Hand-over after the visit to the electrical contractor for the coastal gas terminal.

They bring wire-armoured power cables into flameproof and increased-safety boxes and need an explosion-proof cable gland. It must seal on the cable's inner sheath and on its outer sheath, and grip and earth the armour. They want one stock item for the whole cable list. We expect to sell 5,000 a year.

**Fits**
- Box: tapped hole M40 x 1.5, 6H, wall 10 mm or thicker, hole chamfer up to 41 mm across, flat face 50 mm across.
- Cables: inner sheath 21 to 30 mm, armour wire 1.3 to 2.0 mm, outer sheath 26 to 37 mm.
- Tools: one 46 mm open spanner and one adjustable.

**Must do**
- IEC 60079 for gas group IIC and for dust; eight full turns on the entry thread; 30 bar from the box side.
- IP66, and IP68 at 2 m of water, into the box.
- Outdoors in salt air, -65 to +130 °C.
- Stand 50 Nm from the fitter without twisting the cable.
- Carry an earth fault of 4 kA for one second.
- Open for inspection of the armour termination, with the cable left in the box.

**Limits**
- 90 mm long overall, entry thread included, at any setting.
- 55 mm across, because the holes in the boxes are close together.
- 400 g; rows of glands hang on light-alloy walls.
- Factory cost of €25 or less. They buy by the hundred and compare prices.

Our works has saws, presses, CNC lathes, machining centres and an assembly bench. Castings, forgings, plating, sheet work, plastic and rubber mouldings, springs, fasteners and standard seals come from regular suppliers.

The designer's answer:

**What the cable and the box ask for**

Three diameters rule everything. A 30 mm inner sheath has to reach the box, so the metal at the front is bored 30.5. A 37 mm outer sheath has to pass everything behind the armour, so the metal there is bored 37.5. The entry thread is M40. The two rear shells are therefore wider than the front one, and they still have to stay under 55 mm.

The load cases are the fitter's 50 Nm and the explosion's 30 bar. For a thread of about 43 mm with a thrust face behind it, thrust per torque at friction 0.18 is 1 / (0.24 + 0.18 × (24.3 + 19.6)) per mm, so 50 Nm gives about 6 kN. If the inner seal sits in a 38 mm bore round a 21 mm sheath, 30 bar pushes back with 3 × 0.785 × (38² − 21²) = 2.4 kN. The clamp has to hold more than that, and it does.

**Sealing the inner sheath without another nut**

The usual choice is a rubber sleeve squeezed by its own threaded shell. A 46 mm hexagon 15 mm long, bored 38, adds about 89 g. The layout without it weighs 375 g and reaches 80 mm on the thickest wire, so the extra shell gives 464 g and 95 mm. It misses both limits and costs another turned piece.

I use a one-piece silicone diaphragm instead. Its lip is 19.5 mm in bore and stretches 8% on a 21 mm sheath and 54% on a 30 mm one. Explosion pressure presses it on harder. A rib 39 mm across seals in the 38 mm bore: 3.25 mm of rubber goes into 2.75 mm, a squeeze of 15%. Low-temperature grades of silicone stay soft at -65 °C, where nitrile and EPDM are hard.

The diaphragm needs metal behind it. On a 21 mm sheath a 30.5 mm bore would leave 5.1 mm unbacked at its chamfered edge. A loose backing bush, bored 25.5, cuts that to 2.6 mm. The fitter takes it out for sheaths over 25, where the gap is 3.1 mm at most round a centred cable. The price is a loose piece and a step he can forget. Left out on a thin sheath, it bares the 5.1 mm again, so it must be marked with its 25 mm limit.

**Gripping the armour metal to metal**

The wires are spread over a cone and a ring wedges them there. If the clamp pressed through the inner seal, creeping rubber would slacken the earth path. So the cone sits on a conical seat in the entry body, and the middle body's ledge pushes the ring. The force loop is all metal.

The taper is 12.5° to the axis. At 6 kN and friction 0.18 it squeezes the wires with 6 / tan 22.7° = 14 kN; a 20° taper gives 10 kN. An 8° taper needs 5 mm of ring travel between the thinnest and thickest wires, against 3.2 mm here, and the length has to be paid for in thread. The taper is 9.5 mm long, enough for a 4.5 mm ring held about 4 mm back. Of six ridges 0.2 mm high, those under the ring bite into the wires.

The ring would yield on its own: 14 kN round it is about 2.3 kN of hoop tension in 6 mm² of section, or 380 MPa against 310. I let it swell onto its pocket. The 0.08 mm clearance stretches it 0.2%, about 190 MPa, and the middle body carries the rest. The ring's rub there takes about 13 of the 50 Nm, so the thrust ends nearer 4.5 kN than 6. At the loosest H7/h7 fit, 0.13 mm, it just about reaches yield first, so the clearance must come down to 0.05 mm.

**One outer seal for 26 to 37**

A single sleeve bored 37.3 would have to close 11 mm. Filling a band 5 mm long down to 26 takes about 2,800 mm³ of rubber. The nut's 4.25 mm stroke displaces at most 4.25 × 366 = 1,560 mm³. So I nest two liners in the sleeve, giving bores of 37.3, 34.8 and 30.3. Both stay for 26 to 30 mm, the large one for 30 to 34.5, and neither above that. Each bore closes by less than 5 mm.

The sleeve is squeezed between two faces sloping at 40°, one on the middle body and one on a slit thrust ring. The nut turns round the thrust ring, so the rubber and the cable are not twisted. The liners' flanges are shut in behind that ring.

**Threads, hexagons and the wall**

The entry thread runs 13.2 mm to an undercut. Less its 1 mm chamfer it has 8.1 full turns, and in a 10 mm wall 5.5 turns engage, 8.2 mm long. IEC 60079-1 asks for 5 and, in boxes over 100 cm³, 8 mm, so the buyer must be asked whether the holes are chamfered inside. A dovetailed step 42 mm across and 1.2 mm high meets the wall and sets the squeeze of a bought 41 x 1.5 O-ring at 20%, outside the hole's chamfer.

Both joints between the shells are M43 x 1.5. The middle body and nut have 46 mm flats, with corners turned to 50; 50 mm flats would be 57.7 mm over sharp corners. The entry body has 45 mm flats for the adjustable spanner.

The middle body stands up to 3.8 mm further back on thick wire than with none, so a ring squeezed between two faces can't close the joint in front of it. Left bare, the thread would let in salt water, which rusts the wires that carry the earth fault, and armour that has lost its earth can give a shock. A second 41 x 1.5 O-ring therefore sits in a groove in the entry body, and a round hood 9 mm long on the middle body slides over it. The hood's 43.9 mm bore over the 41.5 mm groove squeezes the ring by 20%. On 2.0 mm wire the bore still reaches 1.2 mm past the middle of the ring. This costs 12 g, 1 mm of length and, I estimate, 2 Nm of drag out of the fitter's 50.

**Making it**

The price aim settles the metal. Free-cutting brass C360 turns fast and carries the earth current; stainless bar costs more and cuts slowly. At 5,000 a year I turn all six metal pieces from hollow bar in two chuckings, which saves a forging die for each shell. The flats are milled and all six are nickel plated against salt. Turning asks for thread reliefs or run-outs, chamfered starts on the outside threads and ridges that a pointed insert can follow. Three rims end thin, 0.4 mm on the entry body and 0.25 and 0.5 mm on the middle body, and need care in deburring.

The seals and liners are compression-moulded silicone, soft enough to peel off their cores. The thrust ring is injection-moulded PA6-GF30, gated on a small flat so that the gate mark clears the nut.

**Putting it together**

One O-ring goes over the entry thread onto its step. The other goes over the M43 thread into its groove, with a thin sleeve over the thread so that it isn't cut. The bush goes into the cone's nose and the diaphragm snaps over both; that set is pushed into the entry body, lip first. The clamping ring follows, wide mouth first, then the middle body. The nut takes the small liner, the large liner, the thrust ring curled past the thread, and the folded outer seal. It is then run on finger-tight.

**Check against the brief**

- Entry thread: 8.1 full turns as drawn, but (13.1 - 1.2) / 1.5 = 7.9 at the worst of ISO 2768-f; the chamfer needs a closer limit.
- Cable range: the bores pass 30 and 37 mm, and the clamp takes wires of 1.3 to 2.0 mm. Sealing over the whole range is to be tested.
- 30 bar, IIC and dust: to be tested. The 2.4 kN is below the clamp's 4.5 kN, and below the roughly 3.9 kN left once the ring's clearance is 0.05 mm, so the cone should stay seated.
- IP66, and IP68 at 2 m: to be tested. I estimate that the lip holds about 0.3 bar on the smallest sheath. The second O-ring is there to keep the armour dry. Before release it must be tested at every wire size, and again after the joint has been opened and closed.
- Salt air, -65 to +130 °C: materials chosen for it; to be tested.
- 50 Nm: to be tested. The mean stress at the shells' thinnest loaded section, the 43.1 mm reliefs in middle body and nut, is 6,000 / 167 = 36 MPa, but I estimate peaks up to 255 MPa in the cone. The plastic thrust ring bears 6,000 / 142 = 42 MPa on the nut's step, which is a weak spot at 130 °C: creep there must be worked out before release, and a stronger plastic chosen if it fails. Without the ring's rub, a greased thread would raise the thrust to about 7.5 kN, and the cone's bore may then just yield on 2.0 mm wire. The fitting instructions must say that these threads go together dry, or the cone needs a thicker wall.
- No twisting: the ring stands still on the wires and the nut slides round its thrust ring; to be tested.
- 4 kA for one second: to be tested at the contacts. The entry body's 196 mm² under the M43 root warms by about 9 K.
- Inspection: met. Nut and middle body unscrew and slide back along the cable.
- Tools: the 46 mm flats suit the open spanner; the adjustable one's hold on the 45 mm flats isn't shown. With the middle body on, the hood leaves 9.4 to 12.5 mm beside the wall for the adjustable spanner, depending on the wire. Thicker jaws have to open to the hood's 45.7 mm and hold the 45 mm flats with 0.7 mm of play, which is to be tested at 50 Nm; if they slip, that hexagon must be longer.
- Length: met, 76.2 mm as supplied and about 80 mm on 2.0 mm wire before the nut is tightened, of 90 allowed.
- Width: met, 50 of 55 mm.
- Mass: met, about 375 of 400 g.
- €25: not costed; every piece has still to be priced. Brass bar, no forging dies and no extra shell serve it; the second O-ring, its groove and the hood work against it.
- 5,000 a year: suits bar turning and simple moulds.

Two more trade-offs remain. On 2.0 mm wire only about five turns of the middle body's thread stay engaged. And a tacky sheath may drag the lip, so it should be wetted before feeding.

design.py (build123d, millimetres) builds the pieces and their assembly, and ends with product, the parts list, where each made piece names the folder of its shop programs. Its other words: bodies: what moves as one, the first standing still; joins: how the copies of a body hold; joints: a tree, each at 0 in the pose drawn; stops: copies that meet at the end of a range; followers: pushed along until they touch; springs: their two ends; order: each copy with the way it comes from, and how far; show: about six seconds of the product at work; stands: false if it is held, hung or bolted down; mounted: what a wall, door or bench holds; comes_out: pulls right out; part_of: the larger machine; yearly: how many are made in a year; spec: the ratings, loads, sizes and flows of such a product; tools: tool points with their payload; tolerances: datums, sizes and fits that matter, by piece.

FILE: design.py
"""Explosion-proof double-seal gland M40 x 1.5: inner sheath 21 to 30, armour wire 1.3 to 2, outer sheath 26 to 37."""
from math import radians, tan

from build123d import *


# Every made piece is a sleeve with its axis along z and its front end, toward the enclosure, at z = 0.
PITCH = 1.5
BODY_THREAD = 43  # M43 x 1.5 between the shells
THREAD_CHAMFER, RUN_OUT = 1, 1.5
RELIEF_D = 43.1  # room behind each inside thread
EDGE, FINE_EDGE = 0.3, 0.15
PLAY = 0.2  # off the diameter of what slides inside
SEAT_ANGLE = 55  # from the square: the inner seal's diaphragm, what backs it, and the cone's seat
FUNNEL_ANGLE = 40  # faces that drive the outer seal onto the cable and off the turning nut's bore

# Entry body
ENTRY_THREAD, ENTRY_L = 40, 15  # gland thread M40 x 1.5 to IEC 60423, class 6g, lengthened to the eight full turns of IEC 60079-1
NECK_D, NECK_L = 38, 1.8  # undercut: the thread screws right home in a tapped wall
BORE = 30.5
ENTRY_FLATS, ENTRY_CORNERS, ENTRY_HEX_L, ENTRY_HEX_ANGLE = 45, 48.5, 6.5, 20
COLLAR_D, COLLAR_L = 43.7, 8.5
COLLAR_GROOVE_L, COLLAR_LAND = 2, 0.7  # for the second O-ring; as deep as the step's root, and the land behind it
ORING_BORE, ORING_CORD = 41, 1.5
STOP_D, STOP_ROOT_D, STOP_L = 42, 41.5, 1.2  # dovetailed step inside the O-ring: it meets the wall when the ring is squeezed by 20%
SEAT_D, CHAMBER_Z = 38, 13  # bore round the inner seal, and where it begins to open

# Middle body and rear nut
FLATS, CORNERS, HEX_L, HEX_ANGLE = 46, 50, 8, 30
BARREL_D, BARREL_END = 45.5, 26
NUT_L = 21.5
GAP, HOOD_GAP = 5, 1  # in front of the nut and of the middle body, as supplied
HOOD_L, HOOD_LEAD, HOOD_LEAD_L = 9, 0.4, 0.8  # in front of the middle body's thread: covers the second O-ring on every wire
MIDDLE_THREAD_END, POCKET_Z, LEDGE_Z = 19.2, 21.7, 26.4
POCKET_D, POCKET_PLAY = 41.2, 0.08  # the ring swells onto this bore before it yields, and the body bears the rest
MOUTH_CHAMFER, MOUTH_L = 0.5, 2  # the nut's mouth passes over the thread's run-out
NUT_THREAD_L, SEAL_ROOM_END, LIP_Z = 7.5, 18.2, 20
REAR_BORE, FUNNEL_D = 37.5, 40.5  # nut, middle body and clamping ring all slide over the outer sheath

# Armour cone and clamping ring: the cone sits on the entry body, so the clamp is tightened against metal only.
TAPER, TAPER_L, TIP_D = 12.5, 9.5, 32.5  # the tip reaches past the ring on the thickest wire
FOOT_L = 1  # straight foot of the taper: keeps the wire ends clear of the middle body's thread
BARB_D, BARB_L, GROOVE_D, GROOVE_L = 34, 2.5, 32.5, 3.4  # the nose, which carries the inner seal
NOSE_D, SPIGOT_L, SHOULDER_D, SHOULDER_L = 33, 3, 40.2, 0.5
RIDGES, RIDGE_PITCH, RIDGE_W, RIDGE_H = 6, 1.25, 0.6, 0.2
ARMOUR_GAP = 1.15  # over the ridges when shut; wires of 1.3 to 2 hold the ring 0.7 to 3.8 further back
RING_L = 4.5

# Inner seal: a one-piece diaphragm. Its lip stretches over any inner sheath, and an explosion presses it on harder.
LIP_D, LIP_L = 19.5, 6.5
TIP_WALL, LIP_WALL, ROOT_L = 1, 1.8, 3  # the wall thickens toward the cone's nose
SKIRT_D, BEAD_D, BEAD_L = 36.5, 37.5, 3  # over the cone's barb and in its groove; both enter the entry body freely
RIB_D, RIB_L, RIB_FLANK = 39, 1.5, 0.6  # squeezed 15% in the entry body; the bead backs it and keeps it off the groove's edge
BUSH_BORE, BUSH_FACE_D, BUSH_LAND, BUSH_SPIGOT_L = 25.5, 27.5, 0.5, 4

# Outer seal: each bore closes by 3 to 5; the fitter pulls out the liners that the cable does not pass.
OUTER_BORES, OUTER_SEAL_L, LINER_REACH = (37.3, 34.8, 30.3), 11, 10
FLANGE_D, FLANGE_L = 40.5, 0.8  # on each liner, shut in between thrust ring and the nut's lip
WAIST, RIM_L = 0.3, 2.2  # hollow round the outer seal
NIP = 0.3  # squeeze as supplied
THRUST_WEB, THRUST_SLIT = 1, 1
GATE_FLAT = 0.3  # keeps the thrust ring's gate mark clear of the nut


def rise(small, large, angle=SEAT_ANGLE):
    """Length along the axis of a sloping face between two diameters."""
    return (large - small) / 2 * tan(radians(angle))


THREAD_CORE, THREAD_TIP = BODY_THREAD - PITCH, BODY_THREAD - 2 * THREAD_CHAMFER
SPIGOT_D, RING_D, OUTER_SEAL_D = SEAT_D - PLAY, POCKET_D - POCKET_PLAY, RELIEF_D - PLAY
BUSH_D, BUSH_SPIGOT_D = NOSE_D - 2 * EDGE, BORE - PLAY
BARREL_STEP = (BARREL_D - BODY_THREAD) / 2
HOOD_BORE = COLLAR_D + PLAY  # squeezes the second O-ring by 20%
NECK_Z = ENTRY_L - NECK_L
SPIGOT_Z = BARB_L + GROOVE_L
TAPER_Z = SPIGOT_Z + SPIGOT_L + rise(SPIGOT_D, SHOULDER_D) + SHOULDER_L
CONE_L = TAPER_Z + TAPER_L
NOSE_Z, ROOT_Z = LIP_L + rise(LIP_D, NOSE_D), LIP_L + rise(LIP_D, BARB_D)  # on the inner seal
BEAD_Z = NOSE_Z + BARB_L
INNER_SEAL_L = BEAD_Z + BEAD_L
BUSH_HEAD_L = rise(BUSH_FACE_D, BUSH_D) + BUSH_LAND
BUSH_L = BUSH_HEAD_L + BUSH_SPIGOT_L
FUNNEL_L = rise(REAR_BORE, FUNNEL_D, FUNNEL_ANGLE)
THRUST_FUNNEL_L = rise(REAR_BORE, THREAD_CORE, FUNNEL_ANGLE)
THRUST_L = THRUST_FUNNEL_L + THRUST_WEB
NUT_STROKE = GAP - BARREL_STEP + MOUTH_CHAMFER

# Places along the gland, as supplied: finger-tight, with no cable
AXIS_Z = CORNERS / 2
SHOULDER_X = ENTRY_L + STOP_L
ENTRY_HEX_END = SHOULDER_X + ENTRY_HEX_L
COLLAR_END = ENTRY_HEX_END + COLLAR_L
COLLAR_GROOVE_END = COLLAR_END - COLLAR_LAND
COLLAR_GROOVE_X = COLLAR_GROOVE_END - COLLAR_GROOVE_L
COLLAR_ORING_X = COLLAR_GROOVE_END - COLLAR_GROOVE_L / 2
MIDDLE_X = ENTRY_HEX_END + HOOD_GAP
NUT_X = MIDDLE_X + BARREL_END + GAP
RING_X = MIDDLE_X + LEDGE_Z - RING_L
CONE_X = RING_X - TAPER_Z
ENTRY_BODY_L = CONE_X + TAPER_Z - SHOULDER_L
THRUST_X = NUT_X + SEAL_ROOM_END - THRUST_L
OUTER_LINER_X = NUT_X + SEAL_ROOM_END - LINER_REACH
OUTER_SEAL_X = THRUST_X + THRUST_FUNNEL_L + NIP - OUTER_SEAL_L
MIDDLE_L = OUTER_SEAL_X + FUNNEL_L - MIDDLE_X


# Turned contours, as (diameter, z) from front to rear
def hexagon_band(flats, corners, start, end, angle):
    """The band that carries the flats: chamfered in front, square behind."""
    return [(flats - EDGE, start), (corners, start + rise(flats - EDGE, corners, angle)), (corners, end)]


def male_thread(barrel, end, tip):
    """From a barrel's chamfered end along the M43 thread to its tip."""
    return [(barrel, end), (BODY_THREAD, end + (barrel - BODY_THREAD) / 2), (BODY_THREAD, tip - THREAD_CHAMFER), (THREAD_TIP, tip)]


def taper_d(z):
    return TIP_D + 2 * (CONE_L - z) * tan(radians(TAPER))


def ridge(z):
    """A sharp ridge round the taper, which bites into the armour."""
    front, rear = z - RIDGE_W / 2, z + RIDGE_W / 2
    return [(taper_d(front), front), (taper_d(z) + 2 * RIDGE_H, z), (taper_d(rear), rear)]


ENTRY_OUTSIDE = [(ENTRY_THREAD - 2 * THREAD_CHAMFER, 0), (ENTRY_THREAD, THREAD_CHAMFER), (ENTRY_THREAD, NECK_Z),
                 (NECK_D, NECK_Z), (NECK_D, ENTRY_L), (STOP_D, ENTRY_L), (STOP_ROOT_D, SHOULDER_X),
                 *hexagon_band(ENTRY_FLATS, ENTRY_CORNERS, SHOULDER_X, ENTRY_HEX_END, ENTRY_HEX_ANGLE),
                 (COLLAR_D, ENTRY_HEX_END), (COLLAR_D, COLLAR_GROOVE_X), (STOP_ROOT_D, COLLAR_GROOVE_X),
                 (STOP_ROOT_D, COLLAR_GROOVE_END), (COLLAR_D, COLLAR_GROOVE_END), *male_thread(COLLAR_D, COLLAR_END, ENTRY_BODY_L)]
ENTRY_INSIDE = [(BORE + 2 * EDGE, 0), (BORE, EDGE), (BORE, CHAMBER_Z), (SEAT_D, CHAMBER_Z + rise(BORE, SEAT_D)),
                (SEAT_D, ENTRY_BODY_L - rise(SEAT_D, SHOULDER_D)), (SHOULDER_D, ENTRY_BODY_L)]
HEXAGON = [*hexagon_band(FLATS, CORNERS, 0, HEX_L, HEX_ANGLE), (BARREL_D, HEX_L)]
MIDDLE_OUTSIDE = [(FLATS - EDGE, 0), *[(d, HOOD_L + z) for d, z in HEXAGON], *male_thread(BARREL_D, BARREL_END, MIDDLE_L)]
MIDDLE_INSIDE = [(HOOD_BORE + 2 * HOOD_LEAD, 0), (HOOD_BORE, HOOD_LEAD_L), (HOOD_BORE, HOOD_L - MOUTH_CHAMFER), (BODY_THREAD, HOOD_L),
                 (BODY_THREAD, MIDDLE_THREAD_END), (RELIEF_D, MIDDLE_THREAD_END), (RELIEF_D, POCKET_Z), (THREAD_CORE, POCKET_Z),
                 (POCKET_D, POCKET_Z + EDGE), (POCKET_D, LEDGE_Z), (REAR_BORE, LEDGE_Z), (REAR_BORE, MIDDLE_L - FUNNEL_L), (FUNNEL_D, MIDDLE_L)]
NUT_OUTSIDE = [*HEXAGON, (BARREL_D, NUT_L - EDGE), (BARREL_D - 2 * EDGE, NUT_L)]
NUT_INSIDE = [(BODY_THREAD + 2 * MOUTH_CHAMFER, 0), (BODY_THREAD, MOUTH_CHAMFER), (BODY_THREAD, NUT_THREAD_L), (RELIEF_D, NUT_THREAD_L),
              (RELIEF_D, SEAL_ROOM_END), (FLANGE_D + PLAY, SEAL_ROOM_END), (FLANGE_D + PLAY, LIP_Z),
              (REAR_BORE, LIP_Z), (REAR_BORE, NUT_L - EDGE), (REAR_BORE + 2 * EDGE, NUT_L)]
CONE_OUTSIDE = [(NOSE_D, 0), (BARB_D, rise(NOSE_D, BARB_D)), (BARB_D, BARB_L), (GROOVE_D, BARB_L), (GROOVE_D, SPIGOT_Z),
                (SPIGOT_D, SPIGOT_Z), (SPIGOT_D, SPIGOT_Z + SPIGOT_L), (SHOULDER_D, TAPER_Z - SHOULDER_L), (SHOULDER_D, TAPER_Z),
                (taper_d(TAPER_Z + FOOT_L), TAPER_Z), (taper_d(TAPER_Z + FOOT_L), TAPER_Z + FOOT_L),
                *[p for k in range(RIDGES, 0, -1) for p in ridge(CONE_L - k * RIDGE_PITCH)], (TIP_D, CONE_L)]
CONE_INSIDE = [(BORE + 2 * EDGE, 0), (BORE, EDGE), (BORE, CONE_L - EDGE), (BORE + 2 * FINE_EDGE, CONE_L)]
RING_MOUTH_D = taper_d(TAPER_Z) + 2 * (RIDGE_H + ARMOUR_GAP)
RING_OUTSIDE = [(RING_D, 0), (RING_D, RING_L - EDGE), (RING_D - 2 * EDGE, RING_L)]
RING_INSIDE = [(RING_MOUTH_D, 0), (REAR_BORE, rise(REAR_BORE, RING_MOUTH_D, 90 - TAPER)),
               (REAR_BORE, RING_L - FINE_EDGE), (REAR_BORE + 2 * FINE_EDGE, RING_L)]
BUSH_OUTSIDE = [(BUSH_FACE_D, 0), (BUSH_D, BUSH_HEAD_L - BUSH_LAND), (BUSH_D, BUSH_HEAD_L),
                (BUSH_SPIGOT_D, BUSH_HEAD_L), (BUSH_SPIGOT_D, BUSH_L - EDGE), (BUSH_SPIGOT_D - 2 * EDGE, BUSH_L)]
BUSH_INSIDE = [(BUSH_BORE + 2 * EDGE, 0), (BUSH_BORE, EDGE), (BUSH_BORE, BUSH_L - rise(BUSH_BORE, BUSH_FACE_D)), (BUSH_FACE_D, BUSH_L)]

# Moulded contours
INNER_SEAL_OUTSIDE = [(LIP_D + 2 * TIP_WALL, 0), (LIP_D + 2 * LIP_WALL, LIP_L - 2 * EDGE), (SKIRT_D, ROOT_Z - ROOT_L), (SKIRT_D, BEAD_Z),
                      (RIB_D, BEAD_Z + RIB_FLANK), (RIB_D, BEAD_Z + RIB_L - RIB_FLANK), (BEAD_D, BEAD_Z + RIB_L), (BEAD_D, INNER_SEAL_L)]
INNER_SEAL_INSIDE = [(LIP_D, 0), (LIP_D, LIP_L), (BARB_D, ROOT_Z), (BARB_D, BEAD_Z), (GROOVE_D + 2 * EDGE, BEAD_Z),
                     (GROOVE_D, BEAD_Z + EDGE), (GROOVE_D, INNER_SEAL_L - EDGE), (GROOVE_D + 2 * EDGE, INNER_SEAL_L)]


def plain(d, length):
    return [(d, 0), (d, length)]


def sleeve(outside, inside, flats=None):
    """The wall between two contours, revolved, with six spanner flats if it has them."""
    with BuildPart() as piece:
        with BuildSketch(Plane.XZ):
            Polygon(*[(d / 2, z) for d, z in outside + inside[::-1]], align=None)
        revolve(axis=Axis.Z)
        if flats:
            with BuildSketch():
                RegularPolygon(flats / 2, 6, major_radius=False)
            extrude(amount=outside[-1][1], mode=Mode.INTERSECT)
    return piece.part


def make_entry_body():
    return sleeve(ENTRY_OUTSIDE, ENTRY_INSIDE, ENTRY_FLATS)


def make_middle_body():
    return sleeve(MIDDLE_OUTSIDE, MIDDLE_INSIDE, FLATS)


def make_rear_nut():
    return sleeve(NUT_OUTSIDE, NUT_INSIDE, FLATS)


def make_armour_cone():
    return sleeve(CONE_OUTSIDE, CONE_INSIDE)


def make_clamping_ring():
    return sleeve(RING_OUTSIDE, RING_INSIDE)


def make_inner_seal():
    return sleeve(INNER_SEAL_OUTSIDE, INNER_SEAL_INSIDE)


def make_backing_bush():  # backs the diaphragm against 30 bar; left out for sheaths over 25, where the cone's nose does so
    return sleeve(BUSH_OUTSIDE, BUSH_INSIDE)


def make_outer_seal():  # outer sheath 34.5 to 37; alike at both ends, whose rims fall away from the thread
    end = [(REAR_BORE, 0), (FUNNEL_D, FUNNEL_L), (OUTER_SEAL_D, RIM_L)]
    return sleeve([*end, (OUTER_SEAL_D - WAIST, OUTER_SEAL_L / 2), *[(d, OUTER_SEAL_L - z) for d, z in end[::-1]]],
                  plain(OUTER_BORES[0], OUTER_SEAL_L))


def liner(d, bore, reach):
    return sleeve([*plain(d, reach), (FLANGE_D, reach), (FLANGE_D, reach + FLANGE_L)], plain(bore, reach + FLANGE_L))


def make_large_outer_liner():  # outer sheath 30 to 34.5
    return liner(*OUTER_BORES[:2], LINER_REACH)


def make_small_outer_liner():  # outer sheath 26 to 30
    return liner(*OUTER_BORES[1:], LINER_REACH + FLANGE_L)


def make_thrust_ring():  # covers the outer seal's whole end while the nut turns; slit, to curl past the thread
    with BuildPart() as ring:
        add(sleeve(plain(OUTER_SEAL_D, THRUST_L), [(THREAD_CORE, 0), (REAR_BORE, THRUST_FUNNEL_L), (REAR_BORE, THRUST_L)]))
        split(bisect_by=Plane.YZ.offset(OUTER_SEAL_D / 2 - GATE_FLAT), keep=Keep.BOTTOM)
        with BuildSketch(), Locations((0, OUTER_SEAL_D / 2)):
            Rectangle(THRUST_SLIT, OUTER_SEAL_D)
        extrude(amount=THRUST_L, mode=Mode.SUBTRACT)
    return ring.part


def make_o_ring():  # one stretched onto the step, outside the wall's hole and its chamfer, and one into the collar's groove
    with BuildPart() as ring:
        Torus((STOP_ROOT_D + ORING_CORD) / 2, ORING_CORD / 2)
    return ring.part


def on_axis(x):
    return (x, 0, AXIS_Z)


def thread(male, d, start, end):
    return {"male": male, "d": d, "pitch": PITCH, "from": [0, 0, start], "to": [0, 0, end]}


def fits(*sizes):
    """A turned piece's tolerances: diameter, place and band of each face that fits or seals."""
    return {"general": "ISO 2768-fH", "features": [{"at": [d / 2, 0, z], "size": band, "ra": 0.8} for d, z, band in sizes]}


LYING, FORWARD, REARWARD = (0, 90, 0), (-1, 0, 0), (1, 0, 0)
CLAMP_OPEN, NUT_SHUT = -360 * RING_L / PITCH, 360 * NUT_STROKE / PITCH
MIDDLE_OFF = -360 * (ENTRY_BODY_L - MIDDLE_X + PITCH) / PITCH  # off the thread after about eight turns, then the hood clears the entry body
NUT_OFF = -360 * (NUT_THREAD_L + PITCH) / PITCH

if __name__ == "__main__":
    assembly = Compound(children=[
        Location(on_axis(0), LYING) * make_entry_body(),  # Entry body-1
        Location(on_axis(SHOULDER_X - ORING_CORD / 2), LYING) * make_o_ring(),  # O-ring-1
        Location(on_axis(COLLAR_ORING_X), LYING) * make_o_ring(),  # O-ring-2
        Location(on_axis(CONE_X - NOSE_Z), LYING) * make_inner_seal(),  # Inner seal-1
        Location(on_axis(CONE_X - BUSH_HEAD_L), LYING) * make_backing_bush(),  # Backing bush-1
        Location(on_axis(CONE_X), LYING) * make_armour_cone(),  # Armour cone-1
        Location(on_axis(RING_X), LYING) * make_clamping_ring(),  # Clamping ring-1
        Location(on_axis(MIDDLE_X), LYING) * make_middle_body(),  # Middle body-1
        Location(on_axis(OUTER_SEAL_X), LYING) * make_outer_seal(),  # Outer seal-1
        Location(on_axis(OUTER_LINER_X), LYING) * make_large_outer_liner(),  # Large outer liner-1
        Location(on_axis(OUTER_LINER_X), LYING) * make_small_outer_liner(),  # Small outer liner-1
        Location(on_axis(THRUST_X), LYING) * make_thrust_ring(),  # Thrust ring-1
        Location(on_axis(NUT_X), LYING) * make_rear_nut(),  # Rear nut-1
    ])

BRASS = {"material": "brass C360", "finish": "nickel"}
SILICONE = {"material": "silicone", "finish": "#d22b2f plastic"}  # red silicone rubber, 60 Shore A
product = {
    "name": "Explosion-proof armoured cable gland M40",
    "yearly": 5000,
    "pieces": {
        "Entry body": {"folder": "entry_body", **BRASS,
                       "threads": [thread(True, ENTRY_THREAD, 0, NECK_Z), thread(True, BODY_THREAD, COLLAR_END + RUN_OUT, ENTRY_BODY_L)]},
        "Middle body": {"folder": "middle_body", **BRASS,
                        "threads": [thread(False, BODY_THREAD, HOOD_L, MIDDLE_THREAD_END),
                                    thread(True, BODY_THREAD, BARREL_END + BARREL_STEP + RUN_OUT, MIDDLE_L)]},
        "Rear nut": {"folder": "rear_nut", **BRASS, "threads": [thread(False, BODY_THREAD, MOUTH_L, NUT_THREAD_L)]},
        "Armour cone": {"folder": "armour_cone", **BRASS},
        "Clamping ring": {"folder": "clamping_ring", **BRASS},
        "Backing bush": {"folder": "backing_bush", **BRASS},
        "Inner seal": {"folder": "inner_seal", **SILICONE},
        "Outer seal": {"folder": "outer_seal", **SILICONE},
        "Large outer liner": {"folder": "large_outer_liner", **SILICONE},
        "Small outer liner": {"folder": "small_outer_liner", **SILICONE},
        "Thrust ring": {"folder": "thrust_ring", "material": "PA6-GF30", "finish": "black plastic"},
        "O-ring": {"bought": f"ORING {ORING_BORE}x{ORING_CORD}", **SILICONE},
    },
    # the cone, with its seal and bush, pulls out of the entry body by hand once the gland is open
    "bodies": {"entry": ["Entry body-1", "O-ring-1", "O-ring-2", "Inner seal-1", "Backing bush-1", "Armour cone-1"],
               # on armour the clamping ring stands still while the middle body turns round it
               "middle": ["Middle body-1", "Clamping ring-1"],
               # the nut keeps thrust ring, outer seal and liners inside it, and turns round them once they grip the cable
               "thrust": ["Thrust ring-1"], "nut": ["Rear nut-1", "Outer seal-1", "Large outer liner-1", "Small outer liner-1"]},
    "joins": [["Inner seal-1", "Armour cone-1", "snap"],  # the bead, behind the nose's barb
              ["O-ring-2", "Entry body-1", "snap"]],  # stretched over the thread into its groove
    "joints": [
        {"name": "middle", "type": "screw", "on": "entry", "moves": "middle", "at": on_axis(MIDDLE_X), "axis": FORWARD,
         "pitch": PITCH, "range": [MIDDLE_OFF, 0], "comes_out": True},
        {"name": "nut", "type": "screw", "on": "middle", "moves": "nut", "at": on_axis(NUT_X), "axis": FORWARD,
         "pitch": PITCH, "range": [NUT_OFF, NUT_SHUT], "comes_out": True},
        {"name": "thrust", "type": "slide", "on": "middle", "moves": "thrust", "at": on_axis(THRUST_X), "axis": FORWARD, "range": [0, NUT_STROKE]},
    ],
    "stops": [{"joint": "middle", "at": 0, "between": ["Clamping ring-1", "Armour cone-1"]},
              {"joint": "nut", "at": NUT_SHUT, "between": ["Rear nut-1", "Middle body-1"]}],
    "followers": [{"joint": "thrust", "between": ["Thrust ring-1", "Rear nut-1"], "toward": -1}],
    "springs": [  # a rubber sleeve, which bulges inward as it shortens and pushes the thrust ring back
        {"copy": "Outer seal-1", "from": ["middle", on_axis(OUTER_SEAL_X)], "to": ["thrust", on_axis(THRUST_X + THRUST_FUNNEL_L)]}],
    "order": [
        {"put": ["Entry body-1"]},
        {"put": ["O-ring-1"], "from": FORWARD, "travel": 20},
        {"put": ["O-ring-2"], "from": REARWARD, "travel": 20},
        {"group": "cone", "steps": [{"put": ["Armour cone-1"]},
                                    {"put": ["Backing bush-1"], "from": FORWARD, "travel": 10},
                                    {"put": ["Inner seal-1"], "from": FORWARD, "travel": 15}]},
        {"put": ["@cone"], "from": REARWARD, "travel": 30},
        {"put": ["Clamping ring-1"], "from": REARWARD, "travel": 15},
        {"put": ["Middle body-1"], "from": REARWARD, "travel": 30},  # screwed on, as is the nut
        {"group": "nut", "steps": [{"put": ["Rear nut-1"]},
                                   {"put": ["Small outer liner-1"], "from": FORWARD, "travel": 25},
                                   {"put": ["Large outer liner-1"], "from": FORWARD, "travel": 25},
                                   {"put": ["Thrust ring-1"], "from": FORWARD, "travel": 25},
                                   {"put": ["Outer seal-1"], "from": FORWARD, "travel": 25}]},  # squeezed to pass the thread
        {"put": ["@nut"], "from": REARWARD, "travel": 15},
    ],
    "show": [{"move": {"middle": CLAMP_OPEN}, "seconds": 1.4}, {"move": {"middle": 0}, "seconds": 1.8},
             {"move": {"nut": NUT_SHUT}, "seconds": 1.8}, {"move": {"nut": 0}, "seconds": 1.2}],
    "tolerances": {"Entry body": fits((SEAT_D, COLLAR_END, "H10"), (COLLAR_D, ENTRY_HEX_END + HOOD_GAP, "h10"),
                                      (STOP_ROOT_D, COLLAR_ORING_X, "h10")),
                   "Middle body": fits((POCKET_D, LEDGE_Z - RING_L / 2, "H7"), (HOOD_BORE, HOOD_L / 2, "H10")),
                   "Clamping ring": fits((RING_D, RING_L / 2, "h7")),
                   "Armour cone": fits((SPIGOT_D, SPIGOT_Z + SPIGOT_L / 2, "h10"), (BORE, TAPER_Z, "H10")),
                   "Backing bush": fits((BUSH_SPIGOT_D, BUSH_L - BUSH_SPIGOT_L / 2, "h10")),
                   "Rear nut": fits((RELIEF_D, SEAL_ROOM_END - THRUST_L, "H10"))},
    "stands": False,
    "mounted": ["Entry body-1"],
    "part_of": "flameproof enclosure",
    "spec": {
        "mates": [["Entry body-1", "gland M40"]],
        "swap": {"pull": REARWARD, "grip": "Middle body-1", "release": "middle", "live": False, "tools": True},
        "volts": 1000, "amps": 150, "hz": 50,  # of the cable that passes through
        "ka": 4, "watts_lost": 0,  # the gland carries only an earth fault
        "ip": 68,  # into the enclosure, by O-ring and inner seal; the second O-ring and the outer seal keep the armour dry
        "use": "outdoor", "celsius": [-65, 130], "size": [NUT_X + NUT_L, FLATS, CORNERS], "grams": 375,
        "loads": [{"joint": "middle", "newton_metres": 50}, {"joint": "nut", "newton_metres": 50}, {"in": "Entry body-1", "bar": 30}],
    },
}
